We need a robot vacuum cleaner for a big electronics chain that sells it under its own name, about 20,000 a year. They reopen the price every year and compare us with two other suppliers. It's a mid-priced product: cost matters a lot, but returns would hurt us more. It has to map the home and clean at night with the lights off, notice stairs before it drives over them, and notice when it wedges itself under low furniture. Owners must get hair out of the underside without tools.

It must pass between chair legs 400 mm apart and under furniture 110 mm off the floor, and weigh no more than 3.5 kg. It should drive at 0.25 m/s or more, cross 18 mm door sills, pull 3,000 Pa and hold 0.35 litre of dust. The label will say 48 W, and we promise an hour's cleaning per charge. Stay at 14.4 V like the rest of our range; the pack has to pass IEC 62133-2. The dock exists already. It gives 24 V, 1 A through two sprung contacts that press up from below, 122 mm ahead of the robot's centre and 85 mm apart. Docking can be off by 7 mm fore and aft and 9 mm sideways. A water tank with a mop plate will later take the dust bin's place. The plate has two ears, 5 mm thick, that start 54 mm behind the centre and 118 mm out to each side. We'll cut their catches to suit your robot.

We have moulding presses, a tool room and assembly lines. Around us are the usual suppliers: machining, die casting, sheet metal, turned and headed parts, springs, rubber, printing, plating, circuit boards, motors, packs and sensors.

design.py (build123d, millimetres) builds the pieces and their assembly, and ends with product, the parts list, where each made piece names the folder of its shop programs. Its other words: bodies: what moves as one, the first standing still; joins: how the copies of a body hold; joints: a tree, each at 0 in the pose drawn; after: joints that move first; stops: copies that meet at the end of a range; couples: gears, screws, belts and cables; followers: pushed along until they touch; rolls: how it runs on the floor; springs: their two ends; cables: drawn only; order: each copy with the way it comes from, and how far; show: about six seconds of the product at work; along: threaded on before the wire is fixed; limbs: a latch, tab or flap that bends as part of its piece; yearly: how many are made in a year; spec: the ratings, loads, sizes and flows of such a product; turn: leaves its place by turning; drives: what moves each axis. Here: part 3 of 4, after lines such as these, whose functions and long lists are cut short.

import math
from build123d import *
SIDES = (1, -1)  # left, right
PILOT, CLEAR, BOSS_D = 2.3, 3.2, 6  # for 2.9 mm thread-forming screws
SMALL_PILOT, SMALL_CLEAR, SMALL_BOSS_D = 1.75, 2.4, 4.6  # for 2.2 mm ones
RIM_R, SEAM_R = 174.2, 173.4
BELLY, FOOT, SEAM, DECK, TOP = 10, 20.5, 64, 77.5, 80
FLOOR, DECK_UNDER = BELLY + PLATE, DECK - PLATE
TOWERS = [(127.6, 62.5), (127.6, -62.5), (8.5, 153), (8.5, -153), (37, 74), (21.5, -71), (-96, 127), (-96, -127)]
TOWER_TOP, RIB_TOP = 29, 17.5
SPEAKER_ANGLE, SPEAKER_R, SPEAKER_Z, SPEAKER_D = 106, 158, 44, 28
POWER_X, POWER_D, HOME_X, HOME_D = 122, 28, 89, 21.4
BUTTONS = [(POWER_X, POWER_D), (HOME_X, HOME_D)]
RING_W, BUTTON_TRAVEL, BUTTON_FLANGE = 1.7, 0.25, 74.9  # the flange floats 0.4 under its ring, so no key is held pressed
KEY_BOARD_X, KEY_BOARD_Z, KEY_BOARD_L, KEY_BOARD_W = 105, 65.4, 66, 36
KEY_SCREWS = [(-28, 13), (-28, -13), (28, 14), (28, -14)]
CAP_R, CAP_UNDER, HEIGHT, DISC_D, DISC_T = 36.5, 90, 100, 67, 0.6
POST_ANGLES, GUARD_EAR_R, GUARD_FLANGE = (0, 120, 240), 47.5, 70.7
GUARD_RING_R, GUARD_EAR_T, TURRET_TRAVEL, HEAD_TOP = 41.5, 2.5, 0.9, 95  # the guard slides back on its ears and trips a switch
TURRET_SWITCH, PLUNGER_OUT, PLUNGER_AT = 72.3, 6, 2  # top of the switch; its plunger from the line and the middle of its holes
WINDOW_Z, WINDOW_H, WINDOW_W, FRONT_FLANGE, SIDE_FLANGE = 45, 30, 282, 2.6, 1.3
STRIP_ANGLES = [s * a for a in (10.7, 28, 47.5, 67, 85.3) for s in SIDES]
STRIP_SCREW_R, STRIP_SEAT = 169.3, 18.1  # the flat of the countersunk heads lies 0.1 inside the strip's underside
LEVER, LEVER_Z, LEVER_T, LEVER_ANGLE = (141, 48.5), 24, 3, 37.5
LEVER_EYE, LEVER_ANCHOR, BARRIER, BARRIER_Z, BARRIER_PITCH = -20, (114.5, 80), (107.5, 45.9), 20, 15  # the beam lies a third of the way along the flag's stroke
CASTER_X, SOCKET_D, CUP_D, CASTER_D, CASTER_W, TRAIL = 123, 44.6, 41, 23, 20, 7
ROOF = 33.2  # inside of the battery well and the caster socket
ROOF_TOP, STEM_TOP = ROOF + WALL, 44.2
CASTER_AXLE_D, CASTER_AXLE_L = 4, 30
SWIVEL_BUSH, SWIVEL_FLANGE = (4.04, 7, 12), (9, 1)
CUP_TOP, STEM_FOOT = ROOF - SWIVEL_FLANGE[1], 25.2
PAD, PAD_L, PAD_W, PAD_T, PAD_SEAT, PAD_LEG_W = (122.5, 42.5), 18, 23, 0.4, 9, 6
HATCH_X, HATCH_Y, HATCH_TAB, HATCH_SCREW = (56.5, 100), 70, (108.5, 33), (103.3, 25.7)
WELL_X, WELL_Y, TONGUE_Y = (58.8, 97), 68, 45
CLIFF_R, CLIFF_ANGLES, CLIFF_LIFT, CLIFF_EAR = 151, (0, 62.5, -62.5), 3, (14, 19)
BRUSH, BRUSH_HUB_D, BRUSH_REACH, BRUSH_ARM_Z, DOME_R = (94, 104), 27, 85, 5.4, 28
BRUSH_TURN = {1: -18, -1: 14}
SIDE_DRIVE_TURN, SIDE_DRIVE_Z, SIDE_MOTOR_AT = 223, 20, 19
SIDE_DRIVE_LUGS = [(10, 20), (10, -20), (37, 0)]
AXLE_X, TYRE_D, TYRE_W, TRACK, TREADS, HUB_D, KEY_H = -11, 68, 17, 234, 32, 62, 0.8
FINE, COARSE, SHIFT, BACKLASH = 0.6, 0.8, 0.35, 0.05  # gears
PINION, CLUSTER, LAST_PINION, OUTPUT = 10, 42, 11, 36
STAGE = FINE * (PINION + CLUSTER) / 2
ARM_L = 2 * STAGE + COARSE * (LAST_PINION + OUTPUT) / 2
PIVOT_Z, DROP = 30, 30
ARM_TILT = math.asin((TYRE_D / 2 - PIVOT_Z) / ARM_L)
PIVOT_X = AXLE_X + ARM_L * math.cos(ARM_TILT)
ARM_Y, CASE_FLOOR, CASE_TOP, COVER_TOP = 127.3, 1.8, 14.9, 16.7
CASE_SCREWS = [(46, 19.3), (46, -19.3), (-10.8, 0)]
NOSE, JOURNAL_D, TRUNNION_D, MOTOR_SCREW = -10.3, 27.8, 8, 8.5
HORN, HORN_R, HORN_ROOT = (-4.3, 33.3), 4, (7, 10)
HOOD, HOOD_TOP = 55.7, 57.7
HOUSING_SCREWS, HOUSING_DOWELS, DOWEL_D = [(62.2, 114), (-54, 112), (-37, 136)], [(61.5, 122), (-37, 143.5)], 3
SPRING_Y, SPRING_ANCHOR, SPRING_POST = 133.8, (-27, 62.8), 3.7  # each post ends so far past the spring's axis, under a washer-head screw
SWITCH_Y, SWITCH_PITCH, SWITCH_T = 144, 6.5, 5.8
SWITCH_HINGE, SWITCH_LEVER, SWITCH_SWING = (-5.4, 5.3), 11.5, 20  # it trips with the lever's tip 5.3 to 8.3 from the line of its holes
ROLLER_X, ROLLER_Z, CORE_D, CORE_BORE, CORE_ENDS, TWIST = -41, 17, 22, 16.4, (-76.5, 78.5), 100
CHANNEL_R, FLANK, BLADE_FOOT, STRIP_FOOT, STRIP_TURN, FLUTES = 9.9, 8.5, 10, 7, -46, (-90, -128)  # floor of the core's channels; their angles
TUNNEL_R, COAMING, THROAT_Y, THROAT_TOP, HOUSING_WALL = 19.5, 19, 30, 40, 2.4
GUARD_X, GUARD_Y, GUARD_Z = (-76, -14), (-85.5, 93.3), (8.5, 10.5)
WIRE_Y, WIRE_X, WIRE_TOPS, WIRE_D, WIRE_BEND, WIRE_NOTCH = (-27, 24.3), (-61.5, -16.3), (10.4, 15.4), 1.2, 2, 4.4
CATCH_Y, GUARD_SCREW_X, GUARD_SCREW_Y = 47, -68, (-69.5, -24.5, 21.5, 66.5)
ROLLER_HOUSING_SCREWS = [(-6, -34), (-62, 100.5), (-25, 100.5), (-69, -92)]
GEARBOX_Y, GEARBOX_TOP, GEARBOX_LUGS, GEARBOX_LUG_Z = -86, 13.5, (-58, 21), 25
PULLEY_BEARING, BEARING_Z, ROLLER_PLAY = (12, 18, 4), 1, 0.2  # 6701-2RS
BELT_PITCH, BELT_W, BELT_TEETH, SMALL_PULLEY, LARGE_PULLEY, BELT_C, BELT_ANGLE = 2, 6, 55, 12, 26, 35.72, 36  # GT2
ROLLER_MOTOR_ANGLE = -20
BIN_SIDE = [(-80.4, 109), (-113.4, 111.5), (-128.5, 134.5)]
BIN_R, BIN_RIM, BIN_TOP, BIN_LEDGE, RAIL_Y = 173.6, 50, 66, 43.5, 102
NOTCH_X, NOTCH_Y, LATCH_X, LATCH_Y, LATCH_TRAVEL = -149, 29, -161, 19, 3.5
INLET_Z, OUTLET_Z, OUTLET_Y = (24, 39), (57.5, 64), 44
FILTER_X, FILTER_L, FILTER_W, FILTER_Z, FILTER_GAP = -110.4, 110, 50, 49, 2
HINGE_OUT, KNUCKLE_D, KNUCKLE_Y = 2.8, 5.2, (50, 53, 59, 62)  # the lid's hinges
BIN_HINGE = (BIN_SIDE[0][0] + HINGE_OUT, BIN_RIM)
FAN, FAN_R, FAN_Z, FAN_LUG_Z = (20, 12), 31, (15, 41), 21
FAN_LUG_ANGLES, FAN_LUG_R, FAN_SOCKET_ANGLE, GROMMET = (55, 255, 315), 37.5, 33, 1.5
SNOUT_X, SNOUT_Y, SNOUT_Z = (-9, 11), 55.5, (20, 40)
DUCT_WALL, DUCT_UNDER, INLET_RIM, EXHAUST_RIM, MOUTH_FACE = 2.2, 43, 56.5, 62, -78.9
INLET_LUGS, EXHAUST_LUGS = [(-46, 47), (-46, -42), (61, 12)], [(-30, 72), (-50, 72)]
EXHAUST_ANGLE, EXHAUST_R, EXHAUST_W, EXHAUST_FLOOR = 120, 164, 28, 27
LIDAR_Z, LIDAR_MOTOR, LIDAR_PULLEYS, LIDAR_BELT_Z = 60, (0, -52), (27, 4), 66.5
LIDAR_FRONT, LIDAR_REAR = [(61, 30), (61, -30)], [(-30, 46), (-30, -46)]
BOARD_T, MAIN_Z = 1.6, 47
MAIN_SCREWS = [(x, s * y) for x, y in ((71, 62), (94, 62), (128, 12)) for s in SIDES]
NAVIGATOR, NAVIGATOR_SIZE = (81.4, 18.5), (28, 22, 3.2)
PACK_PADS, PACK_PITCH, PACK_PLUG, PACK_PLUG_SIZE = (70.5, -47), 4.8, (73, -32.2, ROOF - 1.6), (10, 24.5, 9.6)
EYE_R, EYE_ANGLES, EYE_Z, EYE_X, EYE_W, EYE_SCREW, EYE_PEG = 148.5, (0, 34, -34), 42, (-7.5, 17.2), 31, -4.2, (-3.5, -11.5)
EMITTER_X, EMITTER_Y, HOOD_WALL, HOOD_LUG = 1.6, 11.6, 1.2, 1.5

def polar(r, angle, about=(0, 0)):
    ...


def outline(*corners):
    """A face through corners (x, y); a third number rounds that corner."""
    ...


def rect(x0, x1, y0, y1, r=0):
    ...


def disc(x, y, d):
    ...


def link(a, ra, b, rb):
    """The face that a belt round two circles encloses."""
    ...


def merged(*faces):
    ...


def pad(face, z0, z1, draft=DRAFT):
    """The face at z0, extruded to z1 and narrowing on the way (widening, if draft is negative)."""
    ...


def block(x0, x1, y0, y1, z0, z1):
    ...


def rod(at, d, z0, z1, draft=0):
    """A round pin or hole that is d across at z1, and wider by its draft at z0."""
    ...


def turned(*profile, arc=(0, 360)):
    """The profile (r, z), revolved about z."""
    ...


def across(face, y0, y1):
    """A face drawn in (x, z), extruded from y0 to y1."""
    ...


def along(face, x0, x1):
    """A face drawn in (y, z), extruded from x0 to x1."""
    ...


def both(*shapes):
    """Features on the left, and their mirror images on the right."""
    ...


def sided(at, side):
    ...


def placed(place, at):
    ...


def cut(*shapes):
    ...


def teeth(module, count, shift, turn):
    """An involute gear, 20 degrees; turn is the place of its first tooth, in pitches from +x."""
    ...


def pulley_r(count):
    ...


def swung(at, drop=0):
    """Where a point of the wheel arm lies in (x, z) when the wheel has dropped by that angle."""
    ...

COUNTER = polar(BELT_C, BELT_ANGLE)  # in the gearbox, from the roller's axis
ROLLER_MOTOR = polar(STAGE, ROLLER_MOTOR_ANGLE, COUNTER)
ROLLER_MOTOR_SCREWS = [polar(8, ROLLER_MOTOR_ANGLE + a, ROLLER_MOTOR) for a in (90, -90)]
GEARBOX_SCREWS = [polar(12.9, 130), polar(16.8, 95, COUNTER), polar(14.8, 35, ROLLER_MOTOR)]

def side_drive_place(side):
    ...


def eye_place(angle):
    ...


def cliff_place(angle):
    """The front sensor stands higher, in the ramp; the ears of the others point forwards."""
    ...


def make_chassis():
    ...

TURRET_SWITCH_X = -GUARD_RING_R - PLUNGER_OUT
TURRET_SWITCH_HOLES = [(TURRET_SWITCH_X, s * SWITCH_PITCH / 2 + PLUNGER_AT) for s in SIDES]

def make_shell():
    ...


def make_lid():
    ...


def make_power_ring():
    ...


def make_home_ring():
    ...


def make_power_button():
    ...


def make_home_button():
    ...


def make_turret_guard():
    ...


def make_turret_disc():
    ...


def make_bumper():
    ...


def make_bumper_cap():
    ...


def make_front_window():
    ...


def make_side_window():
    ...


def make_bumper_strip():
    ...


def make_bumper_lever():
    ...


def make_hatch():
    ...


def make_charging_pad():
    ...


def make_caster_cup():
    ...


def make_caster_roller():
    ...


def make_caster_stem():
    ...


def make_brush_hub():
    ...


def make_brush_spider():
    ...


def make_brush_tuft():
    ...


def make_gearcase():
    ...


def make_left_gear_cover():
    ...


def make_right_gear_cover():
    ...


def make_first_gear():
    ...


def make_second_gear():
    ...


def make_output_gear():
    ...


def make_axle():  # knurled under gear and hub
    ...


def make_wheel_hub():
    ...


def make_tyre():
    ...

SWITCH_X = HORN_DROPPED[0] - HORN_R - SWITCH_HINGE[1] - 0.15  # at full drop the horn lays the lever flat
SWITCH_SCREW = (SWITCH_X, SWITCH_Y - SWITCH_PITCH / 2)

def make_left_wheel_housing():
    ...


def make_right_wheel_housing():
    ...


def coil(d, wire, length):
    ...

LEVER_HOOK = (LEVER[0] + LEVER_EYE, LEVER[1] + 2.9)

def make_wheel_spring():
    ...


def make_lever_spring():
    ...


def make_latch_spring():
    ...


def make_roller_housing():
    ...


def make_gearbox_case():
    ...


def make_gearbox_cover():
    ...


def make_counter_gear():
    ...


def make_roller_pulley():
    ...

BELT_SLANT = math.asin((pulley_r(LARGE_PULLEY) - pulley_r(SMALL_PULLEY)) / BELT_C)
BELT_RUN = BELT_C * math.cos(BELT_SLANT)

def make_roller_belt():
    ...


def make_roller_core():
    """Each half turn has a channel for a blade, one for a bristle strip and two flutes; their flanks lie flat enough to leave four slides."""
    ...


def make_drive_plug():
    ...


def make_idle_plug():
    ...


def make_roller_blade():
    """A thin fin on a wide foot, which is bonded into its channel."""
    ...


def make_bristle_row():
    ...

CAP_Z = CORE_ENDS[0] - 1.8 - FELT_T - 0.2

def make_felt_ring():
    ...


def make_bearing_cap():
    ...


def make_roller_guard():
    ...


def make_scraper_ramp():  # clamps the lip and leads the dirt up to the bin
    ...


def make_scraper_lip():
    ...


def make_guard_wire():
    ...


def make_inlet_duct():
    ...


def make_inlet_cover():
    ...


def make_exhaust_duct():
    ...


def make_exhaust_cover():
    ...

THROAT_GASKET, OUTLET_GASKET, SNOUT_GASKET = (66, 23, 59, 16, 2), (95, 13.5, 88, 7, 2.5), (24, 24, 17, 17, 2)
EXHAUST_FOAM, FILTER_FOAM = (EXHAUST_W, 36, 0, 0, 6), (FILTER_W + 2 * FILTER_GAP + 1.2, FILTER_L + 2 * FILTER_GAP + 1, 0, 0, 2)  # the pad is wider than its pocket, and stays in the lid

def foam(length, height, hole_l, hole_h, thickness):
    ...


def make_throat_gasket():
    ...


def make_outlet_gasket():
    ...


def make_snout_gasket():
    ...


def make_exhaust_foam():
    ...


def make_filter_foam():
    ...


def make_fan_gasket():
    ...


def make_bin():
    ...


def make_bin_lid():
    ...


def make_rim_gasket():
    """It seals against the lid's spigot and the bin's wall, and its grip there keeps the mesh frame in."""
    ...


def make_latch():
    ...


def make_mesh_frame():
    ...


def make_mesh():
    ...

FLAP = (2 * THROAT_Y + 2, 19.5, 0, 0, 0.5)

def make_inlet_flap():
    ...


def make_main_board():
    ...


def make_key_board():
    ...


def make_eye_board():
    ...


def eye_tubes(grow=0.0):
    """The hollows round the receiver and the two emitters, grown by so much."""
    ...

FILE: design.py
def make_eye_hood():
    """Three black tubes end just outside the bumper's travel."""
    with BuildPart() as hood:
        add([*eye_tubes(HOOD_WALL), pad(rect(0.35 - HOOD_WALL, 0.35, -EMITTER_Y, EMITTER_Y), 0, 4.4), pad(rect(EYE_X[1] - 1.5, EYE_X[1] - 0.2, -EMITTER_Y, EMITTER_Y), 0, 4.4)])
        add([pad(link(at, 2.7, (0, at[1]), 2.7) & rect(-9, 0, -20, 20), 0, HOOD_LUG, 0) for at in ((EYE_SCREW, 0), EYE_PEG)])
        cut(*eye_tubes(), *[rod(at, SMALL_CLEAR, 0, HOOD_LUG) for at in ((EYE_SCREW, 0), EYE_PEG)])
    return hood.part


# Bought parts


def pan_screw(d, length, head_d, head_h, tip):
    """A pan head with a cross recess; tip is the length of its point."""
    with BuildPart() as screw:
        add(turned((0, -length), (0.3 if tip > 1 else d / 2 - tip, -length), (d / 2, tip - length), (d / 2, 0), (head_d / 2, 0), (head_d / 2, head_h, head_h / 2), (0, head_h)))
        cut(*[Rot(0, 0, a) * across(outline((-0.3 * head_d, head_h), (0.3 * head_d, head_h), (0.08 * head_d, 0.35 * head_h), (-0.08 * head_d, 0.35 * head_h)), -0.06 * head_d, 0.06 * head_d) for a in (0, 90)])
    return screw.part


def make_screw():  # 2.9 x 9.5
    return pan_screw(2.9, 9.5, 5.5, 2.4, 2.3)


def make_small_screw():  # 2.2 x 6.5
    return pan_screw(2.2, 6.5, 4.2, 1.8, 1.75)


def make_switch_screw():  # 2 x 10
    return pan_screw(2, 10, 3.8, 1.65, 1.6)


def make_eye_screw():  # 2.2 x 9.5
    return pan_screw(2.2, 9.5, 4.2, 1.8, 1.75)


def make_strip_screw():  # 2.2 x 8, countersunk; the flat of its head is at z = 0
    with BuildPart() as screw:
        add(turned((0, -8), (0.3, -8), (1.1, -6.25), (1.1, -1.1), (1.9, -0.3), (1.9, 0), (0, 0)))
        cut(*[Rot(0, 0, a) * across(outline((-1.1, 0), (1.1, 0), (0.3, -0.8), (-0.3, -0.8)), -0.2, 0.2) for a in (0, 90)])
    return screw.part


def washer_head(screw, d):
    with BuildPart() as flanged:
        add([screw, rod((0, 0), d, 0, 0.6)])
    return flanged.part


def machine_screw(d, length):  # ISO 7045
    return pan_screw(d, length, *{2.5: (5, 2.1), 3: (5.6, 2.4)}[d], 0.3)


def dowel(d, length):
    with BuildPart() as pin:
        Cylinder(d / 2, length, align=(Align.CENTER, Align.CENTER, Align.MIN))
        chamfer(pin.edges().filter_by(GeomType.CIRCLE), d / 10)
    return pin.part


def sleeve(bore, d, length):
    return coil(d, (d - bore) / 2, length)


def bush(bore, d, length, flange=None):
    """A sintered bush with chamfered ends; flange is (diameter, thickness), at z = 0."""
    r, outer, c = bore / 2, d / 2, 0.25
    foot = [(flange[0] / 2, 0), (flange[0] / 2, flange[1]), (outer, flange[1])] if flange else [(outer - c, 0), (outer, c)]
    with BuildPart() as ring:
        add(turned((r, c), (r + c, 0), *foot, (outer, length - c), (outer - c, length), (r + c, length), (r, length - c)))
    return ring.part


def motor_pinion(bore, z0, z1):
    with BuildPart() as pinion:
        add(pad(teeth(FINE, PINION, SHIFT, 0), z0, z1, 0))
        cut(rod((0, 0), bore, z0, z1))
    return pinion.part


def make_wheel_motor():
    """A 370 can, with the Hall board and its socket on the tail."""
    with BuildPart() as motor:
        add([turned((0, 0), (12.2, 0, 0.8), (12.2, -30.8), (0, -30.8)), rod((0, 0), 6.45, 0, 1.6), rod((0, 0), 23, -30.8, -32.2), block(-5, 5, 7.5, 11, -36, -32.2), block(-5, 5, -11, -7.5, -34, -32.2)])
        cut(rod((0, 0), 2.1, -33, 2), *[rod((0, s * MOTOR_SCREW), 3, -4, 0) for s in SIDES])
    return motor.part


def make_wheel_rotor():
    with BuildPart() as rotor:
        add([rod((0, 0), 2, -33, 5.6), rod((0, 0), 13, -35.2, -32.8)])  # shaft and eight-pole magnet disc
    return rotor.part


def make_roller_motor():
    with BuildPart() as motor:
        add([turned((0, 0), (13.85, 0, 1), (13.85, -37.8), (0, -37.8)), rod((0, 0), 10, 0, 2), rod((0, 0), 9, -37.8, -40), *[block(-1.4, 1.4, s * 10 - 0.25, s * 10 + 0.25, -42.8, -37.8) for s in SIDES]])
        cut(rod((0, 0), 2.4, -38, 2), *[rod((0, s * 8), 2.5, -4, 0) for s in SIDES])
    return motor.part


def make_roller_rotor():
    return dowel(2.3, 49)


def make_side_drive():
    motor = (SIDE_MOTOR_AT, 0)
    with BuildPart() as drive:
        add([pad(link((0, 0), 13.5, motor, 13.5), 15, 28, 0), rod((0, 0), 11, 12.6, 15), rod(motor, 24.4, 28, 41), rod(motor, 6, 41, 42), *[block(motor[0] - 1, motor[0] + 1, s * 8 - 0.2, s * 8 + 0.2, 41, 44) for s in SIDES]])
        add([pad(link(at, 3.4, (min(at[0], 28), at[1] / 2), 4), SIDE_DRIVE_Z, SIDE_DRIVE_Z + 2, 0) for at in SIDE_DRIVE_LUGS])
        cut(rod((0, 0), 7.1, 12, 26), *[rod(at, CLEAR, 15, 28) for at in SIDE_DRIVE_LUGS])
    return drive.part


def make_side_shaft():
    with BuildPart() as shaft:
        add([rod((0, 0), 7, 11.5, 25.9), block(-2.5, 2.5, -2.5, 2.5, 6.4, 11.5)])
        cut(pad(rect(-3, 3, -3, 3) - rect(-2.1, 2.1, -2.1, 2.1), 9.9, 11, 0))  # groove for the brush's clip
    return shaft.part


def make_fan():
    (z0, z1), (x0, x1), end = FAN_Z, [x - FAN[0] for x in SNOUT_X], SNOUT_Y - FAN[1]
    with BuildPart() as fan:
        add([turned((0, z0), (19, z0), (19, SNOUT_Z[0]), (FAN_R, SNOUT_Z[0], 2), (FAN_R, z1, 3), (0, z1)), block(x0, x1, 0, end, *SNOUT_Z), Rot(0, 0, FAN_SOCKET_ANGLE) * block(FAN_R - 1, FAN_R + 4, -5, 5, 30, 38)])
        add([Rot(0, 0, a) * pad(link((FAN_LUG_R, 0), 6, (FAN_R - 1, 0), 6.4), FAN_LUG_Z, FAN_LUG_Z + GROMMET, 0) for a in FAN_LUG_ANGLES])
        cut(rod((0, 0), 2 * FAN_R - 3.2, 25, z1 - 1.6), rod((0, 0), 28, z1 - 2, z1), block(x0 + 1.5, x1 - 1.5, 0, end, 25, SNOUT_Z[1] - 1.5), rod((0, 0), 3.1, z0 + 1, 25))
        cut(*[rod(polar(FAN_LUG_R, a), 8, z0, z1) for a in FAN_LUG_ANGLES])
    return fan.part


def make_impeller():
    with BuildPart() as impeller:
        add([rod((0, 0), 3, FAN_Z[0] + 1.1, 30), turned((0, 26), (24, 26), (24, 27), (6, 28), (2, 33), (0, 33)), turned((13.5, 38.6), (14.5, 38.6), (24, 35), (24, 34), (13.5, 37.6))])
        add([Rot(0, 0, 40 * k) * pad(outline((13, -5), (23.2, 4), (22.7, 4.7), (12.5, -4.3)), 26.5, 39, 0) & turned((0, 26), (24, 26), (24, 34.5), (13, 38.4), (0, 38.4)) for k in range(9)])
    return impeller.part


def make_fan_mount():
    with BuildPart() as grommet:
        add(turned(*[(r, k * GROMMET) for r, k in ((3, -1), (5.5, -1), (5.5, 0), (4, 0), (4, 1), (5.5, 1), (5.5, 2), (3, 2))]))
    return grommet.part


def make_lidar_base():
    z, ears = LIDAR_Z, LIDAR_FRONT + LIDAR_REAR
    with BuildPart() as base:
        add(pad(merged(link((0, 0), 37, LIDAR_MOTOR, 14), *[link(at, 4, (at[0] * 0.45, at[1] * 0.45), 9) for at in ears]), z, z + 2, 0))
        add([turned((34.5, z), (36, z), (36, z + 4), (34.5, z + 4)), rod((0, 0), 17, z, z + 10), rod(LIDAR_MOTOR, 24.4, z - 12.5, z), block(35, 41, -6, 6, z, z + 4.5)])
        cut(rod((0, 0), 10, z + 2, z + 10), rod(LIDAR_MOTOR, 2.1, z - 11, z + 2), *[rod(at, CLEAR, z, z + 2) for at in ears])
    return base.part


def make_lidar_head():
    z, r = LIDAR_BELT_Z, LIDAR_PULLEYS[0]
    with BuildPart() as head:
        add(turned((13, z - 2.5), (r + 1, z - 2.5), (r, z - 0.8), (r, z + 0.8), (r + 1, z + 2.5), (r + 1, z + 4.5), (32, z + 4.5), (32, HEAD_TOP, 2), (0, HEAD_TOP), (0, z + 4.5), (13, z + 4.5)))
        cut(*[Rot(0, 0, 180 + a) * along(disc(0, 85, d), 29, 33) for a, d in ((-20, 6), (20, 8))])  # laser and lens
    return head.part


def make_lidar_pulley():
    z, r = LIDAR_BELT_Z, LIDAR_PULLEYS[1]
    with BuildPart() as pulley:
        add([rod((0, 0), 2, LIDAR_Z - 10.9, z), turned((0, z - 2.5), (r + 1, z - 2.5), (r, z - 0.8), (r, z + 0.8), (r + 1, z + 2.5), (0, z + 2.5))])
    return pulley.part


def make_lidar_belt():
    with BuildPart() as belt:
        path = Pos(0, 0, LIDAR_BELT_Z) * link((0, 0), LIDAR_PULLEYS[0] + 0.75, LIDAR_MOTOR, LIDAR_PULLEYS[1] + 0.75).outer_wire()
        add(Solid.sweep(Face(Wire.make_circle(0.75, Plane(path @ 0, z_dir=path % 0))), path))
    return belt.part


def make_battery():
    with BuildPart() as pack:
        add(across(rect(WELL_X[0] + 0.6, WELL_X[1] - 0.6, BELLY + 2, ROOF - 1.6, 8.5), -66.5, 66.5))
    return pack.part


def make_battery_connector():
    """Both halves, plugged together, with the thumb latch on top."""
    w, l, h = PACK_PLUG_SIZE
    with BuildPart() as connector:
        add([block(-w / 2, w / 2, -l / 2, l / 2, 0, h - 2.4), block(-2, 2, -6, 5, h - 2.4, h)])
    return connector.part


def make_navigation_module():
    """A small board with castellated edges, under a shield can."""
    l, w, h = NAVIGATOR_SIZE
    with BuildPart() as module:
        add([block(-l / 2, l / 2, -w / 2, w / 2, 0, 1), block(7 - l / 2, l / 2 - 1, 1.5 - w / 2, w / 2 - 1.5, 1, h)])
    return module.part


def make_emitter():
    """A 3 mm infrared diode whose legs are bent so that it looks forwards, 2 above the board."""
    with BuildPart() as diode:
        add(facing((1.3, 0, 2), (1, 0, 0)) * turned((0, 0), (1.9, 0), (1.9, 1), (1.5, 1), (1.5, 5.3, 1.4), (0, 5.3)))
        add(both(across(outline((-0.25, 0), (0.25, 0), (0.25, 1.75), (1.4, 1.75), (1.4, 2.25), (-0.25, 2.25, 0.6)), 1.02, 1.52)))
    return diode.part


def make_hepa_filter():
    w, l = FILTER_W / 2, FILTER_L / 2
    with BuildPart() as element:
        add(pad(rect(-w, w, -l, l) - rect(-w + 1, w - 1, -l + 1, l - 1), 0, 8, 0))
        folds = [(-l + 0.5 + (FILTER_L - 1) * k / 56, 0.3 + 6.2 * (k % 2)) for k in range(57)]
        add([along(outline(*folds, *[(y, z + 1.2) for y, z in folds[::-1]]), -w + 0.5, w - 0.5), block(-6, 6, l - 9, l, 7.7, 8)])
    return element.part


def make_filter_seal():
    return foam(FILTER_W + 6, FILTER_L + 6, FILTER_W, FILTER_L, 3)


def make_cliff_sensor():
    ear, z = CLIFF_EAR
    with BuildPart() as sensor:
        add([block(-3, 3, -11, 11, FLOOR, FLOOR + 10), pad(link((0, -7.4), 2.6, (0, 7.4), 2.6), BELLY + 0.2, FLOOR, 0), pad(link((0, 9), 2.8, (0, ear), 2.6), z, z + 1.5, 0)])
        cut(block(-3, 3, -0.4, 0.4, BELLY, BELLY + 0.8), rod((0, ear), SMALL_CLEAR, z, z + 1.5))
    return sensor.part


def make_light_barrier():
    with BuildPart() as barrier:
        add([block(-2, 6.5, -3, 3, 0, 11), pad(link((0, -BARRIER_PITCH / 2), 2.6, (0, BARRIER_PITCH / 2), 2.6), 0, 1.5, 0)])
        cut(block(1.5, 7, -3, 3, 3.4, 7.6), *[rod((0, s * BARRIER_PITCH / 2), SMALL_CLEAR, 0, 2) for s in SIDES])
    return barrier.part


WALL_PLUG = Rot(0, 0, 2.2) * Plane((165.9, -0.1, WINDOW_Z), x_dir=(0, 0, 1), z_dir=(0, 1, 0)).location


def make_wall_sensor():
    """The module has a socket of its own."""
    with BuildPart() as sensor:
        add(turned((163.5, 38), (RIM_R - 2.33, 38), (RIM_R - 2.58, 52), (163.5, 52), arc=(-2.2, 2.2)))
        add(WALL_PLUG * socket(4))
    return sensor.part


def make_speaker():
    with BuildPart() as speaker:
        add(turned((0, 0), (SPEAKER_D / 2 - 3, 0), (SPEAKER_D / 2, 2), (SPEAKER_D / 2, 5), (SPEAKER_D / 2 - 1.5, 5), (5, 3.4), (0, 4.2)))
    return speaker.part


def microswitch(lever):
    with BuildPart() as case:
        add([block(-6.4, 6.4, -1.5, 5, 0, SWITCH_T), *[block(x - 0.5, x + 0.5, -5, -1.5, 2.6, 3.2) for x in (-5.08, 0, 5.08)]])
        cut(*[rod((s * SWITCH_PITCH / 2, 0), 2.1, 0, SWITCH_T) for s in SIDES])
        if lever:
            add([block(-6.2, -4.6, 5, 6, z, z + 1.2) for z in (0, 4.6)])
        else:
            cut(block(PLUNGER_AT - 0.65, PLUNGER_AT + 0.65, 2, 5, 1.4, 4.4))
    return case.part


def make_drop_switch():
    return microswitch(True)


def make_turret_switch():
    return microswitch(False)


def make_turret_plunger():
    with BuildPart() as plunger:
        add(block(PLUNGER_AT - 0.6, PLUNGER_AT + 0.6, 2 + TURRET_TRAVEL, PLUNGER_OUT, 1.45, 4.35))
    return plunger.part


def make_drop_lever():
    with BuildPart() as lever:
        add(Pos(*SWITCH_HINGE) * Rot(0, 0, SWITCH_SWING) * block(0, SWITCH_LEVER, -0.15, 0.15, 1.3, 4.5))
    return lever.part


def make_tact_switch():
    with BuildPart() as case:
        add(block(-3, 3, -3, 3, 0, 3.5))
        cut(rod((0, 0), 3.6, 2, 3.5))
    return case.part


def make_tact_plunger():
    return dowel(3.5, 3 - BUTTON_TRAVEL)


def socket(ways):
    """A keyed 2 mm socket, JST PH, with its plug in it."""
    half = ways - 1 + 1.95
    with BuildPart() as housing:
        add([block(-half, half, -2.25, 2.25, 0, 6), block(-half + 0.6, half - 0.6, -1.5, 1.5, 6, 8)])
        cut(block(-0.5, 0.5, 1.6, 2.3, 2, 6))
    return housing.part


def power_socket(ways):
    """A keyed 2.5 mm socket, JST XH, with its plug in it."""
    half = 1.25 * (ways - 1) + 2.45
    with BuildPart() as housing:
        add([block(-half, half, -2.9, 2.9, 0, 7), block(-half + 0.8, half - 0.8, -2, 2, 7, 9.8)])
        cut(*[block(x - 0.6, x + 0.6, 2.1, 3, 3, 7) for x in (2.2 - half, half - 2.2)])
    return housing.part


# Sockets on the main board: name, ways, x, y, turn
POWER_SOCKETS = [("roller", 2, 71, -22, 90), ("fan", 4, 71, 39, 90)]
SOCKETS = [
    ("turret", 2, 70.5, -33, 90), ("lidar", 5, 70.5, -6, 90), ("speaker", 2, 70.5, 51, 90),
    *[(f"{hand} {name}", ways, x, s * 73.5, 0) for hand, s in (("left", 1), ("right", -1)) for name, ways, x in (("wheel", 5, 74), ("drop", 2, 86), ("brush", 2, 95), ("cliff", 3, 105))],
    ("keys", 5, 110, 58, 90), ("wall", 4, 110, -58, 90), ("left eye", 4, 120.5, 42.5, 0), ("right eye", 4, 120.5, -42.5, 0),
    ("left barrier", 3, 132.5, 32, 90), ("right barrier", 3, 132.5, -32, 90), ("dock", 2, 132.5, 22, 90), ("front cliff", 3, 132.5, -22, 90), ("front eye", 4, 132.5, 0, 90),
]
KEY_SOCKET, EYE_SOCKET = (0, 10), (-4, 8.6)
HANDS = {1: "left", -1: "right"}
UP, DOWN = Rot(0, 0, 0), Rot(180, 0, 0)  # a screw that is driven from above, from below


def arm_place(side):
    return Plane((PIVOT_X, side * ARM_Y, PIVOT_Z), x_dir=(-math.cos(ARM_TILT), 0, math.sin(ARM_TILT)), z_dir=(0, side, 0)).location


def motor_place(side):
    return arm_place(side) * Rot(0, 0, 90 - 90 * side)  # its socket is on top


def brush_place(side):
    return Pos(*sided(BRUSH, side)) * Rot(0, 0, BRUSH_TURN[side])


def switch_place(side):
    return Plane((SWITCH_X, side * SWITCH_Y, HOOD_TOP + 2.9), x_dir=(0, -side, 0), z_dir=(0, 0, side)).location * Pos(0, 0, -2.9)


def facing(at, way, x_dir=(0, 1, 0)):
    return Plane(at, x_dir=x_dir, z_dir=way).location


def between(a, b, gap=0):
    """The place of a spring that starts so far from a on the way to b."""
    way = (Vector(b) - Vector(a)).normalized()
    return Plane(Vector(a) + way * gap, z_dir=way).location


def point(place, *at):
    return [round(v, 3) for v in (place * Pos(*at)).position]


GEARBOX = Pos(ROLLER_X, GEARBOX_Y, ROLLER_Z) * Rot(90, 0, 0)
ROLLER = Pos(ROLLER_X, 0, ROLLER_Z) * Rot(90, 0, 0)
# The pulleys and the pinion stand so that their teeth lie in mesh
SMALL_TURN = BELT_ANGLE + math.degrees(math.pi / 2 - BELT_SLANT - (BELT_PITCH / 2 - BELT_RUN) / pulley_r(SMALL_PULLEY))
LARGE_TURN = BELT_ANGLE + math.degrees(BELT_SLANT - math.pi / 2 - (BELT_PITCH / 2 - 2 * BELT_RUN - pulley_r(SMALL_PULLEY) * (math.pi - 2 * BELT_SLANT)) / pulley_r(LARGE_PULLEY))
PINION_TURN = ROLLER_MOTOR_ANGLE + 180 - (SMALL_TURN - ROLLER_MOTOR_ANGLE) * CLUSTER / PINION
KEY_PLUG = Pos(KEY_BOARD_X + KEY_SOCKET[0], KEY_SOCKET[1], KEY_BOARD_Z - 2.25) * Rot(-90, 0, 0)  # side entry
BLADE_TURN, WALL_SENSOR_ANGLE = 80, -76.3
TURRET_SWITCH_PLACE = Pos(TURRET_SWITCH_X, PLUNGER_AT, TURRET_SWITCH - SWITCH_T) * Rot(0, 0, -90)
EAR_TOP = GUARD_FLANGE + GUARD_EAR_T + 0.2
SPRING_ENDS = {s: ((swung(HORN)[0], s * SPRING_Y, swung(HORN)[1]), (SPRING_ANCHOR[0], s * SPRING_Y, SPRING_ANCHOR[1])) for s in SIDES}
POST_TIPS = [facing(SPRING_ENDS[s][end], way, (1, 0, 0)) * Pos(0, 0, SPRING_POST) for s in SIDES for end, way in enumerate(((0, -s, 0), (0, 0, 1)))]
LEVER_MID = LEVER_Z + LEVER_T / 2
LEVER_ENDS = {s: ((*sided(LEVER_HOOK, s), LEVER_MID), (*sided(LEVER_ANCHOR, s), LEVER_MID)) for s in SIDES}
FLAP_X, FLAP_TOP = BIN_SIDE[0][0] - 2.47, BIN_LEDGE - 1.5

if __name__ == "__main__":
    screw, small_screw, switch_screw, wheel_motor_screw, roller_motor_screw, strip_screw = make_screw(), make_small_screw(), make_switch_screw(), machine_screw(3, 5), machine_screw(2.5, 5), make_strip_screw()
    gearcase, first_gear, second_gear, output_gear, axle, hub, tyre = make_gearcase(), make_first_gear(), make_second_gear(), make_output_gear(), make_axle(), make_wheel_hub(), make_tyre()
    wheel_motor, wheel_rotor, wheel_pinion, gear_pin, axle_bush, small_bush = make_wheel_motor(), make_wheel_rotor(), motor_pinion(2, 2.1, 5.5), dowel(2, 16), bush(6.02, 10, 6), bush(3.04, 6, 4)
    wheel_spring, drop_switch, drop_lever, lever, lever_spring, barrier = make_wheel_spring(), make_drop_switch(), make_drop_lever(), make_bumper_lever(), make_lever_spring(), make_light_barrier()
    side_drive, side_shaft, brush_hub, spider, tuft = make_side_drive(), make_side_shaft(), make_brush_hub(), make_brush_spider(), make_brush_tuft()
    contact, cliff_sensor, eye_board, blade, bristles, wire, fan_mount = make_charging_pad(), make_cliff_sensor(), make_eye_board(), make_roller_blade(), make_bristle_row(), make_guard_wire(), make_fan_mount()
    tact_switch, tact_plunger, sockets = make_tact_switch(), make_tact_plunger(), {n: socket(n) for n in (2, 3, 4, 5)}
    small_washer_screw, washer_screw, eye_screw, eye_hood, emitter, hinge_pin = washer_head(small_screw, 6.5), washer_head(screw, 9), make_eye_screw(), make_eye_hood(), make_emitter(), dowel(2, 12)
    arms = [arm_place(s) for s in SIDES]
    on_board = lambda x, y, turn=0: Pos(x, y, MAIN_Z + BOARD_T) * Rot(0, 0, turn)
    on_main = lambda ways: [on_board(*place) * sockets[n] for name, n, *place in SOCKETS if n == ways]
    assembly = Compound(children=[
        Location() * make_chassis(),  # Chassis-1
        Location() * make_shell(),  # Shell-1
        *[Pos(*at, TOWER_TOP - 2) * DOWN * screw for at in TOWERS],  # Shell screw
        Location() * make_lid(),  # Lid-1
        Pos(POWER_X, 0) * make_power_ring(),  # Power ring-1
        Pos(HOME_X, 0) * make_home_ring(),  # Home ring-1

        Pos(POWER_X, 0) * make_power_button(),  # Power button-1
        Pos(HOME_X, 0) * make_home_button(),  # Home button-1
        Pos(KEY_BOARD_X, 0, KEY_BOARD_Z) * make_key_board(),  # Key board-1
        *[Pos(KEY_BOARD_X + x, y, KEY_BOARD_Z) * DOWN * small_screw for x, y in KEY_SCREWS],  # Key board screw
        *[Pos(x, 0, KEY_BOARD_Z + BOARD_T) * tact_switch for x, d in BUTTONS],  # Tact switch
        *[Pos(x, 0, KEY_BOARD_Z + BOARD_T + 2 + BUTTON_TRAVEL) * tact_plunger for x, d in BUTTONS],  # Tact plunger
        Location() * make_turret_guard(),  # Turret guard-1
        Pos(0, 0, HEIGHT - DISC_T) * make_turret_disc(),  # Turret disc-1
        *[Pos(*polar(GUARD_EAR_R, a), EAR_TOP) * small_washer_screw for a in POST_ANGLES],  # Turret screw
        TURRET_SWITCH_PLACE * make_turret_switch(),  # Turret switch-1
        TURRET_SWITCH_PLACE * make_turret_plunger(),  # Turret plunger-1
        Location() * make_bumper(),  # Bumper-1
        Location() * make_bumper_cap(),  # Bumper cap-1
        Location() * make_front_window(),  # Front window-1
        Location() * make_side_window(),  # Side window-1
        Rot(0, 0, WALL_SENSOR_ANGLE) * make_wall_sensor(),  # Wall sensor-1
        Location() * make_bumper_strip(),  # Bumper strip-1
        *[Pos(*polar(STRIP_SCREW_R, a), STRIP_SEAT) * DOWN * strip_screw for a in STRIP_ANGLES],  # Strip screw
        *[Pos(*sided(LEVER, s), LEVER_MID) * (UP if s > 0 else DOWN) * lever for s in SIDES],  # Bumper lever
        *[between(*LEVER_ENDS[s], 0.35) * lever_spring for s in SIDES],  # Lever spring
        *[Pos(*sided(LEVER, s), LEVER_Z + LEVER_T + 0.2) * small_washer_screw for s in SIDES],  # Lever screw
        *[Pos(*sided(BARRIER, s), BARRIER_Z) * barrier for s in SIDES],  # Light barrier
        *[Pos(BARRIER[0], s * BARRIER[1] + t * BARRIER_PITCH / 2, BARRIER_Z + 1.5) * small_screw for s in SIDES for t in SIDES],  # Barrier screw
        Location() * make_battery(),  # Battery-1
        Pos(*PACK_PLUG) * make_battery_connector(),  # Battery connector-1
        Location() * make_hatch(),  # Hatch-1
        *[Pos(*sided(HATCH_SCREW, s), 12.5) * DOWN * screw for s in SIDES],  # Hatch screw
        *[Pos(*sided(PAD, s), PAD_SEAT - PAD_T) * contact for s in SIDES],  # Charging pad
        *[cliff_place(a) * cliff_sensor for a in CLIFF_ANGLES],  # Cliff sensor
        *[cliff_place(a) * Pos(0, CLIFF_EAR[0], CLIFF_EAR[1] + 1.5) * small_screw for a in CLIFF_ANGLES],  # Cliff screw
        Pos(CASTER_X, 0) * make_caster_cup(),  # Caster cup-1
        Pos(CASTER_X - TRAIL, 0, CASTER_D / 2) * Rot(90, 0, 0) * make_caster_roller(),  # Caster roller-1
        Pos(CASTER_X - TRAIL, CASTER_AXLE_L / 2, CASTER_D / 2) * Rot(90, 0, 0) * dowel(CASTER_AXLE_D, CASTER_AXLE_L),  # Caster axle-1
        Pos(CASTER_X, 0, CUP_TOP) * bush(*SWIVEL_BUSH, SWIVEL_FLANGE),  # Swivel bush-1
        Pos(CASTER_X, 0, STEM_TOP + 0.2) * make_caster_stem(),  # Caster stem-1
        *[side_drive_place(s) * side_drive for s in SIDES],  # Side drive
        *[brush_place(s) * side_shaft for s in SIDES],  # Side shaft
        *[side_drive_place(s) * Pos(*at, SIDE_DRIVE_Z + 2) * screw for s in SIDES for at in SIDE_DRIVE_LUGS],  # Side drive screw
        *[brush_place(s) * brush_hub for s in SIDES],  # Brush hub
        *[brush_place(s) * spider for s in SIDES],  # Brush spider
        *[brush_place(s) * Rot(0, 0, a) * tuft for s in SIDES for a in POST_ANGLES],  # Brush tuft
        *[arm * gearcase for arm in arms],  # Gearcase
        arms[0] * make_left_gear_cover(),  # Left gear cover-1
        arms[1] * make_right_gear_cover(),  # Right gear cover-1
        *[arm * Pos(*at, COVER_TOP) * small_screw for arm in arms for at in CASE_SCREWS],  # Gearcase screw
        *[motor_place(s) * wheel_motor for s in SIDES],  # Wheel motor
        *[arm * wheel_rotor for arm in arms],  # Wheel rotor
        *[arm * wheel_pinion for arm in arms],  # Wheel pinion
        *[arm * Pos(0, t * MOTOR_SCREW, CASE_FLOOR) * wheel_motor_screw for arm in arms for t in SIDES],  # Wheel motor screw
        *[arm * Pos(k * STAGE, 0, 0.6) * gear_pin for arm in arms for k in (1, 2)],  # Gear pin
        *[arm * Pos(STAGE, 0) * first_gear for arm in arms],  # First gear
        *[arm * Pos(2 * STAGE, 0) * second_gear for arm in arms],  # Second gear
        *[arm * Pos(ARM_L, 0) * output_gear for arm in arms],  # Output gear
        *[arm * Pos(ARM_L, 0) * axle for arm in arms],  # Axle
        *[arm * Pos(ARM_L, 0, z) * axle_bush for arm in arms for z in (NOSE, -0.7)],  # Axle bush
        *[Pos(AXLE_X, s * (TRACK - TYRE_W) / 2, TYRE_D / 2) * Rot(-90 * s, 0, 0) * hub for s in SIDES],  # Wheel hub
        *[Pos(AXLE_X, s * TRACK / 2, TYRE_D / 2) * Rot(-90, 0, 0) * tyre for s in SIDES],  # Tyre
        Location() * make_left_wheel_housing(),  # Left wheel housing-1
        Location() * make_right_wheel_housing(),  # Right wheel housing-1
        *[Pos(*sided(at, s), PIVOT_Z + 2) * screw for s in SIDES for at in HOUSING_SCREWS],  # Wheel housing screw
        *[between(*SPRING_ENDS[s], 2.5) * wheel_spring for s in SIDES],  # Wheel spring
        *[tip * small_washer_screw for tip in POST_TIPS],  # Spring screw
        *[Pos(*sided(SWITCH_SCREW, s), HOOD_TOP + SWITCH_T) * switch_screw for s in SIDES],  # Switch screw
        Pos(*TURRET_SWITCH_HOLES[0], TURRET_SWITCH - SWITCH_T) * DOWN * switch_screw,  # Switch screw-3
        *[switch_place(s) * drop_switch for s in SIDES],  # Drop switch
        *[switch_place(s) * drop_lever for s in SIDES],  # Drop lever
        Location() * make_roller_housing(),  # Roller housing-1
        *[Pos(*at, COAMING + HOUSING_WALL) * screw for at in ROLLER_HOUSING_SCREWS],  # Roller housing screw
        GEARBOX * make_gearbox_case(),  # Gearbox case-1
        GEARBOX * make_gearbox_cover(),  # Gearbox cover-1
        *[GEARBOX * Pos(*at, GEARBOX_TOP + 1.8) * small_screw for at in GEARBOX_SCREWS],  # Gearbox screw
        *[Pos(x, GEARBOX_Y - 4.5, GEARBOX_LUG_Z + 2.5) * screw for x in GEARBOX_LUGS],  # Gearbox foot screw
        GEARBOX * Pos(*ROLLER_MOTOR) * Rot(0, 0, ROLLER_MOTOR_ANGLE) * make_roller_motor(),  # Roller motor-1
        GEARBOX * Pos(*ROLLER_MOTOR, -37.5) * make_roller_rotor(),  # Roller rotor-1
        GEARBOX * Pos(*ROLLER_MOTOR) * Rot(0, 0, PINION_TURN) * motor_pinion(2.3, 2.3, 6.1),  # Roller pinion-1
        *[GEARBOX * Pos(*at, 2) * roller_motor_screw for at in ROLLER_MOTOR_SCREWS],  # Roller motor screw
        GEARBOX * Pos(*COUNTER, 0.6) * gear_pin,  # Gear pin
        GEARBOX * Pos(*COUNTER) * Rot(0, 0, SMALL_TURN) * make_counter_gear(),  # Counter gear-1
        GEARBOX * Rot(0, 0, LARGE_TURN) * make_roller_pulley(),  # Roller pulley-1
        GEARBOX * Pos(0, 0, BEARING_Z) * bush(PULLEY_BEARING[0], 14, PULLEY_BEARING[2]),  # Pulley inner ring-1
        GEARBOX * Pos(0, 0, BEARING_Z) * bush(14.06, *PULLEY_BEARING[1:]),  # Pulley outer ring-1
        GEARBOX * Pos(0, 0, 5.5) * dowel(3, 12),  # Pulley pin-1
        GEARBOX * Pos(0, 0, 6.6) * Rot(0, 0, BELT_ANGLE) * make_roller_belt(),  # Roller belt-1
        *[place * small_bush for place in (GEARBOX * Pos(0, 0, GEARBOX_TOP), ROLLER * Pos(0, 0, CAP_Z - 4))],  # Roller bush
        ROLLER * Rot(0, 0, BLADE_TURN) * make_roller_core(),  # Roller core-1
        ROLLER * Rot(0, 0, LARGE_TURN) * make_drive_plug(),  # Drive plug-1
        ROLLER * make_idle_plug(),  # Idle plug-1
        ROLLER * Pos(0, 0, CORE_ENDS[0] - 9.5) * dowel(3, 16),  # Roller pin-1
        ROLLER * Pos(0, 0, CAP_Z + 0.2) * make_felt_ring(),  # Felt ring-1
        ROLLER * make_bearing_cap(),  # Bearing cap-1
        *[ROLLER * Rot(0, 0, BLADE_TURN + a) * blade for a in (0, 180)],  # Roller blade
        *[ROLLER * Rot(0, 0, BLADE_TURN + STRIP_TURN + a) * bristles for a in (0, 180)],  # Bristle row
        Location() * make_roller_guard(),  # Roller guard-1
        Location() * make_scraper_lip(),  # Scraper lip-1
        Location() * make_scraper_ramp(),  # Scraper ramp-1
        *[Pos(GUARD_SCREW_X, y, GUARD_Z[0] + 0.8) * DOWN * small_screw for y in GUARD_SCREW_Y],  # Guard screw
        *[Pos(0, y) * wire for y in WIRE_Y],  # Guard wire
        Pos(*FAN) * make_fan(),  # Fan-1
        Pos(*FAN) * make_impeller(),  # Impeller-1
        *[Pos(*polar(FAN_LUG_R, a, FAN), FAN_LUG_Z) * fan_mount for a in FAN_LUG_ANGLES],  # Fan mount
        *[Pos(*polar(FAN_LUG_R, a, FAN), FAN_LUG_Z + 2 * GROMMET) * washer_screw for a in FAN_LUG_ANGLES],  # Fan screw
        Pos(*FAN, FAN_Z[1]) * make_fan_gasket(),  # Fan gasket-1
        facing((sum(SNOUT_X) / 2, SNOUT_Y - 0.7, sum(SNOUT_Z) / 2), (0, 1, 0), (1, 0, 0)) * make_snout_gasket(),  # Snout gasket-1
        facing((BIN_SIDE[0][0] + 1.3, 0, sum(INLET_Z) / 2), (-1, 0, 0)) * make_throat_gasket(),  # Throat gasket-1
        facing((MOUTH_FACE + 0.05, 0, OUTLET_Z[1] + 0.1 - OUTLET_GASKET[3] / 2), (-1, 0, 0)) * make_outlet_gasket(),  # Outlet gasket-1
        Location() * make_inlet_duct(),  # Inlet duct-1
        Location() * make_inlet_cover(),  # Inlet cover-1
        Location() * make_exhaust_duct(),  # Exhaust duct-1
        Location() * make_exhaust_cover(),  # Exhaust cover-1
        Rot(0, 0, EXHAUST_ANGLE) * facing((EXHAUST_R - 0.2, 0, 44), (1, 0, 0)) * make_exhaust_foam(),  # Exhaust foam-1
        *[Pos(*at, z) * screw for lugs, z in ((INLET_LUGS, INLET_RIM), (EXHAUST_LUGS, EXHAUST_RIM)) for at in lugs],  # Duct screw
        Location() * make_lidar_base(),  # Lidar base-1
        Pos(0, 0, LIDAR_Z + 5) * sleeve(17, 25.9, 5),  # Lidar bearing-1
        Location() * make_lidar_head(),  # Lidar head-1
        Pos(*LIDAR_MOTOR) * make_lidar_pulley(),  # Lidar pulley-1
        Location() * make_lidar_belt(),  # Lidar belt-1
        *[Pos(*at, LIDAR_Z + 2) * screw for at in LIDAR_FRONT + LIDAR_REAR],  # Lidar screw
        Rot(0, 0, SPEAKER_ANGLE) * facing((SPEAKER_R, 0, SPEAKER_Z), (1, 0, 0)) * make_speaker(),  # Speaker-1
        Pos(0, 0, MAIN_Z) * make_main_board(),  # Main board-1
        *[Pos(*at, MAIN_Z + BOARD_T) * screw for at in MAIN_SCREWS],  # Board screw
        *[eye_place(a) * eye_board for a in EYE_ANGLES],  # Eye board
        *[eye_place(a) * Pos(EMITTER_X, s * EMITTER_Y, BOARD_T) * emitter for a in EYE_ANGLES for s in SIDES],  # Emitter
        *[eye_place(a) * Pos(0, 0, BOARD_T) * eye_hood for a in EYE_ANGLES],  # Eye hood
        *[eye_place(a) * Pos(EYE_SCREW, 0, BOARD_T + HOOD_LUG) * eye_screw for a in EYE_ANGLES],  # Eye screw
        on_board(*NAVIGATOR) * make_navigation_module(),  # Navigation module-1
        on_board(*POWER_SOCKETS[0][2:]) * power_socket(2),  # Roller socket-1
        on_board(*POWER_SOCKETS[1][2:]) * power_socket(4),  # Fan socket-1
        *on_main(2),  # Socket 2
        *on_main(3),  # Socket 3
        *(on_main(4) + [eye_place(a) * Pos(*EYE_SOCKET, BOARD_T) * Rot(0, 0, 90) * sockets[4] for a in EYE_ANGLES]),  # Socket 4
        *(on_main(5) + [KEY_PLUG * sockets[5]]),  # Socket 5
        Location() * make_bin(),  # Bin-1
        Location() * make_bin_lid(),  # Bin lid-1
        *[Pos(BIN_HINGE[0], s * KNUCKLE_Y[0], BIN_HINGE[1]) * Rot(-90 * s, 0, 0) * hinge_pin for s in SIDES],  # Hinge pin
        Location() * make_mesh_frame(),  # Mesh frame-1
        Pos(0, 0, BIN_LEDGE + 2) * make_mesh(),  # Mesh-1
        Pos(0, 0, BIN_LEDGE + 2) * make_rim_gasket(),  # Rim gasket-1
        Pos(FILTER_X, 0, FILTER_Z - FILTER_FOAM[4]) * make_filter_foam(),  # Filter foam-1
        Pos(FILTER_X, 0, FILTER_Z) * make_hepa_filter(),  # HEPA filter-1
        Pos(FILTER_X, 0, FILTER_Z + 3) * make_filter_seal(),  # Filter seal-1
        facing((FLAP_X, 0, FLAP_TOP), (-1, 0, 0.0105)) * Pos(0, FLAP[1] / 2) * make_inlet_flap(),  # Inlet flap-1
        Location() * make_latch(),  # Latch-1
        Pos(LATCH_X, 0, BIN_RIM + 2) * make_latch_spring(),  # Latch spring-1
        Pos(LATCH_X, 0, BIN_RIM) * DOWN * washer_screw,  # Latch screw-1
    ])


def copies(name, *numbers):
    """Names of copies: (name, 3) is the first three, (name, 4, 6) the fourth to the sixth."""
    first, last = (1, *numbers) if len(numbers) == 1 else numbers
    return [f"{name}-{k}" for k in range(first, last + 1)]


def own(name, k, each):
    """The copies that belong to the left (k = 1) or the right (k = 2) of two units."""
    return copies(name, each * (k - 1) + 1, each * k)


def made(material, finish, *names, **more):
    return {name: {"folder": name.lower().replace(" ", "_"), "material": material, "finish": finish, **more} for name in names}


def bought(what, *names, **more):
    return {name: {"bought": what, **more} for name in names}


def washer_screws(d, length, pitch, flange, grams, *names):
    thread = {"male": True, "d": d, "pitch": -pitch, "from": [0, 0, 0], "to": [0, 0, -length]}
    return bought(f"washer-head tapping screw {d} x {length}, flange {flange}", *names, material="steel", finish="zinc steel", grams=grams, threads=[thread])


def tapped(d, pitch, *holes):
    return [{"male": False, "d": d, "pitch": pitch, "from": [x, y, z0], "to": [x, y, z1]} for x, y, z0, z1 in holes]


def put(names, way=(0, 0, 1), travel=80, **more):
    return {"put": [names] if isinstance(names, str) else list(names), "from": list(way), "travel": travel, **more}


def hinge(name, on, at, axis, **more):
    return {"name": name, "type": "hinge", "on": on, "moves": name, "at": list(at), "axis": list(axis), **more}


def geared(ratio, efficiency, rated, limit, rpm):
    """What a motor gives at the joint, from its speed under load and its torques in N m, rated and at the driver's current limit."""
    return {"rated": round(rated * ratio * efficiency, 2), "peak": round(limit * ratio * efficiency, 2), "speed": round(6 * rpm / ratio, -1)}


def slide(name, on, at, axis, travel, **more):
    return {**hinge(name, on, at, axis, **more), "type": "slide", "range": [0, travel]}


WHITE, DARK, BLUE, BLACK = "#f6f6f6 plastic", "#3a3a3c plastic", "#12b4d0 plastic", "#0c0c0e plastic"
X, Y, Z, BACK, RIGHT, BELOW = (1, 0, 0), (0, 1, 0), (0, 0, 1), (-1, 0, 0), (0, -1, 0), (0, 0, -1)
PAIRS = [(1, 1, "left"), (2, -1, "right")]  # number of the copy, side, name
WHEEL_MOTOR = "brushed DC motor 370, 14.4 V 0.25 A, 5600 rpm, with Hall encoder and brass pinion, module 0.6, 10 teeth"
ROLLER_MOTOR_UNIT = "brushed DC motor 385, 14.4 V 0.7 A, 11000 rpm, with brass pinion, module 0.6, 10 teeth"
SIDE_DRIVE, BLOWER = "side brush gear motor 14.4 V 1.2 W, gearbox 50:1, 160 rpm, with grooved square shaft", "centrifugal fan with brushless motor, 14.4 V 28 W, 3000 Pa, with driver and speed output"
LIDAR, MICROSWITCH, TACT = "laser distance scanner with its motor, 5 V 2 W, 360 degrees, 300 rpm", "subminiature microswitch with lever, 13 x 6, 3 A", "tactile switch 6 x 6 x 5, 1.6 N"
PIN_SWITCH, SEALED_BEARING = "subminiature microswitch with pin plunger, 13 x 6, 1.5 N, 3 A", "sealed ball bearing 6701-2RS, 12 x 18 x 4"
HEPA = "pleated HEPA 11 filter 110 x 50 x 8, with a closed-cell foam seal round its frame"
SOCKET_COPIES = {name: f"Socket {ways}-{[s[0] for s in SOCKETS if s[1] == ways].index(name) + 1}" for name, ways, *place in SOCKETS}
ON_MAIN_BOARD = [*SOCKET_COPIES.values(), "Roller socket-1", "Fan socket-1", "Navigation module-1"]
EYE_SOCKETS = [f"Socket 4-{sum(s[1] == 4 for s in SOCKETS) + k}" for k in (1, 2, 3)]
KEY_SOCKET_COPY = f"Socket 5-{sum(s[1] == 5 for s in SOCKETS) + 1}"


def lead(d, colour, *corners, on="frame"):
    """A wire that runs from corner to corner and bends round them; it starts on the body `on`, with a loose first bend if that moves."""
    corners = [Vector(corner) for corner in corners]
    ways = [(b - a).normalized() for a, b in zip(corners, corners[1:])]
    through = [(corners[0], ways[0])]
    for corner, before, after in zip(corners[1:], ways, ways[1:]):
        tangent = 3.4 * d * math.tan(math.radians(before.get_angle(after)) / 2)
        through += [(corner - before * tangent, before), (corner + after * tangent, after)]
    through.append((corners[-1], ways[-1]))
    if on != "frame":
        del through[1:3]
    return {"d": d, "finish": f"{colour} plastic", "through": [[on if k == 0 else "frame", [round(v, 2) for v in at], [round(v, 3) for v in way]] for k, (at, way) in enumerate(through)]}


def bundle(d, colour, *corners, lean=1, on="frame"):
    """A lead of three to five cores as two strands side by side, its ground and the rest."""
    return [lead(d, shade, *[(x + 0.55 * d * s, y + 0.55 * d * s * lean, z) for x, y, z in corners], on=on) for s, shade in zip(SIDES, (colour, "black"))]


def plug(name, z, off=0):
    """The last two corners of a lead that comes down from the height z into a plug of the main board, so far off its middle."""
    (x, y, turn), high = next((place, high) for family, high in ((SOCKETS, 8), (POWER_SOCKETS, 9.8)) for socket_name, ways, *place in family if socket_name == name)
    at = polar(off, turn, (x, y))
    return (*at, z), (*at, MAIN_Z + BOARD_T + high)


def rising(at, z0, z1):
    return (*at, z0), (*at, z1)


def side_leads(side, hand):
    motor, cliff = point(motor_place(side), 0, 9.25, -36), polar(CLIFF_R, side * CLIFF_ANGLES[1])
    eye = rising(placed(eye_place(side * EYE_ANGLES[1]), EYE_SOCKET), EYE_Z + BOARD_T + 8, 63.4)
    leads = [
        *bundle(1.4, "grey", motor, (motor[0], side * 80, motor[2]), (46, side * 79, 64.5), *plug(f"{hand} wheel", 64.5), lean=side, on=f"{hand} arm"),
        *bundle(1.2, "yellow", *rising(cliff, FLOOR + 10, 63.4), *plug(f"{hand} cliff", 63.4), lean=side),
        *bundle(1.2, "white", *eye, (118.5, side * 62, 63.4), *plug(f"{hand} eye", 63.4), lean=side),
        *bundle(1.2, "green", *rising((BARRIER[0], side * BARRIER[1]), BARRIER_Z + 11, 39), *rising((134, side * 46), 39, 63.4), *plug(f"{hand} barrier", 63.4), lean=-side)]
    for pole, colour in ((1, "red"), (-1, "black")):
        x, y, z = point(switch_place(side), 5.08 * pole, -5, 2.9)
        leads.append(lead(1, colour, (x, y, z), *rising((x - 4.5, side * (SWITCH_Y - 2 - 3 * pole)), z, 69), (48 - pole, side * (137.5 - 2.5 * pole), 69), (54 - pole, side * 116, 68), *plug(f"{hand} drop", 62, -pole)))
        leads.append(lead(1.2, colour, *rising(placed(side_drive_place(side), (SIDE_MOTOR_AT, 8 * side * pole)), 44, 61), *plug(f"{hand} brush", 61, pole)))
    return leads

def middle_leads():
    wall = Rot(0, 0, WALL_SENSOR_ANGLE) * WALL_PLUG
    leads = [
        *bundle(1.4, "grey", (41, 0, LIDAR_Z + 2.4), (50, 0, LIDAR_Z + 2.4), *plug("lidar", 65.4)),
        *bundle(1.5, "red", *rising(polar(FAN_R + 2, FAN_SOCKET_ANGLE, FAN), 38, 43), *rising((50, 40), 53, 65.5), *plug("fan", 65.5), lean=-1),
        # The loops let the shell stand 100 above its place, and the bumper 100 ahead of its own, while they are plugged in
        *bundle(1.4, "grey", point(KEY_PLUG, 0, 0, 8), point(KEY_PLUG, 0, 0, 22), (84, 32, 66), (58, 62, 68.5), (64, 98, 67), (100, 96, 66), *plug("keys", 65), lean=-1),
        *bundle(1.2, "yellow", *rising((CLIFF_R, -7), FLOOR + 10 + CLIFF_LIFT, 32), *rising((149.5, -22), 38, 63.4), *plug("front cliff", 63.4), lean=-1),
        *bundle(1.2, "white", *rising(placed(eye_place(0), EYE_SOCKET), EYE_Z + BOARD_T + 8, 63.4), *plug("front eye", 63.4), lean=-1),
        *bundle(1.2, "blue", point(wall, 0, 0, 8), point(wall, 0, 0, 18), (74, -130, 52), (64, -98, 54), (30, -99, 56), (32, -83, 58), (104, -88, 64), *plug("wall", 64), lean=-1, on="bumper"),
        lead(1.2, "red", *rising((PAD[0], PAD[1] - PAD_W / 2 - 1.5), FLOOR + PAD_T, 24), *rising((141.5, 24), 38, 61), *plug("dock", 61, 1)),
        lead(1.2, "black", *rising((PAD[0], PAD_W / 2 - PAD[1] + 1.5), FLOOR + PAD_T, 38.5), (138, -16, 38.5), (138, 10, 38.5), *rising((141.5, 20), 38.5, 61), *plug("dock", 61, -1))]
    # The board's tail is long enough for the battery connector to come 40 out of the well
    for k, d, colour in ((-1, 1.8, "black"), (0, 1.2, "white"), (1, 1.8, "red")):
        (x, y, z), end, pad_at = PACK_PLUG, PACK_PLUG_SIZE[1] / 2, (PACK_PADS[0], PACK_PADS[1] + PACK_PITCH * k)
        x, wire_z = x + 3 * k, z + 5
        leads.append(lead(d, colour, *rising((x + 13.5, y + 4), z - 0.2, z + 6.8), (x + 13.5, y - end - 7.5, z + 6.8), (x, y - end - 7.5, wire_z), (x, y - end, wire_z)))
        leads.append(lead(d, colour, (x, y + end, wire_z), (x, 10, wire_z), (x + 24, 10, 40.5), (x + 24, pad_at[1], 40.5), *rising(pad_at, 40.5, MAIN_Z)))
    for pole, colour in ((1, "red"), (-1, "black")):
        x, y, z = point(GEARBOX * Pos(*ROLLER_MOTOR) * Rot(0, 0, ROLLER_MOTOR_ANGLE), 0, 10 * pole, -42.8)
        leads.append(lead(1.3, colour, (x, y, z), (x, y + 6, z), (14, -33, 44 + pole), *rising((55, pole - 17), 49, 64), *plug("roller", 64, 1.25 * pole)))
        x, y, z = point(TURRET_SWITCH_PLACE, 2.54 + 2.54 * pole, -5, 2.9)
        leads.append(lead(1, colour, (x, y, z), (x - 4.5 - 0.6 * pole, y, z), (pole - 57, -30, z), (-32, pole - 61, z), (10, pole - 63, z), (48, pole - 46, 68), *plug("turret", 63, pole)))
        tag, bend = [placed(Rot(0, 0, SPEAKER_ANGLE), (r, 2 * pole)) for r in (SPEAKER_R, SPEAKER_R - 6)]
        leads.append(lead(1, colour, (*tag, SPEAKER_Z + 8), *rising(bend, SPEAKER_Z + 8, 66.5), (-44 - pole, 108, 66.5), (-20, 80 - pole, 66.5), (30, 56 - pole, 66.5), *plug("speaker", 63, -pole)))
    return leads


def arm_steps(k, side, hand):
    out, inward = (0, side, 0), (0, -side, 0)
    return {"group": f"{hand} wheel unit", "steps": [
        put(f"Gearcase-{k}"), put(f"Axle bush-{2 * k - 1}", inward), put(f"Axle bush-{2 * k}", out), put(own("Gear pin", k, 2), out),
        put([f"Wheel motor-{k}", f"Wheel rotor-{k}", f"Wheel pinion-{k}"], inward), put(own("Wheel motor screw", k, 2), out),
        put(f"First gear-{k}", out), put(f"Second gear-{k}", out),
        {"group": f"{hand} axle", "steps": [put(f"Output gear-{k}"), put(f"Axle-{k}", out)]}, put(f"@{hand} axle", out),
        {"group": f"{hand} tyred hub", "steps": [put(f"Wheel hub-{k}"), put(f"Tyre-{k}", out)]}, put(f"@{hand} tyred hub", inward),
        put(f"{hand.title()} gear cover-1", out), put(own("Gearcase screw", k, 3), out)]}


def brush_steps(k, side, hand):
    tufts = [put(name, (*polar(1, BRUSH_TURN[side] + a), 0), 30) for name, a in zip(own("Brush tuft", k, 3), POST_ANGLES)]
    return [{"group": f"{hand} spider", "steps": [put(f"Brush spider-{k}"), *tufts]}, {"group": f"{hand} side brush", "steps": [put(f"@{hand} spider"), put(f"Brush hub-{k}", BELOW)]}, put(f"@{hand} side brush", BELOW)]


product = {
    "name": "Robot vacuum cleaner with laser scanner",
    "yearly": 20000,
    "pieces": {
        **made("PC-ABS", DARK, "Chassis", "Bumper strip", "Left wheel housing", "Right wheel housing", "Roller housing"),
        **made("ABS", DARK, "Hatch", "Wheel hub", "Roller guard", "Scraper ramp", "Bearing cap", "Inlet duct", "Inlet cover", "Exhaust duct", "Exhaust cover", "Bin lid", "Latch"),
        **made("ABS", BLACK, "Eye hood"),
        **made("ABS", WHITE, "Shell", "Lid", "Bumper", "Bumper cap"),
        **made("PC-ABS", "#e9e9eb plastic", "Turret guard"),
        **made("aluminium 5052-H32", "aluminium", "Turret disc"),
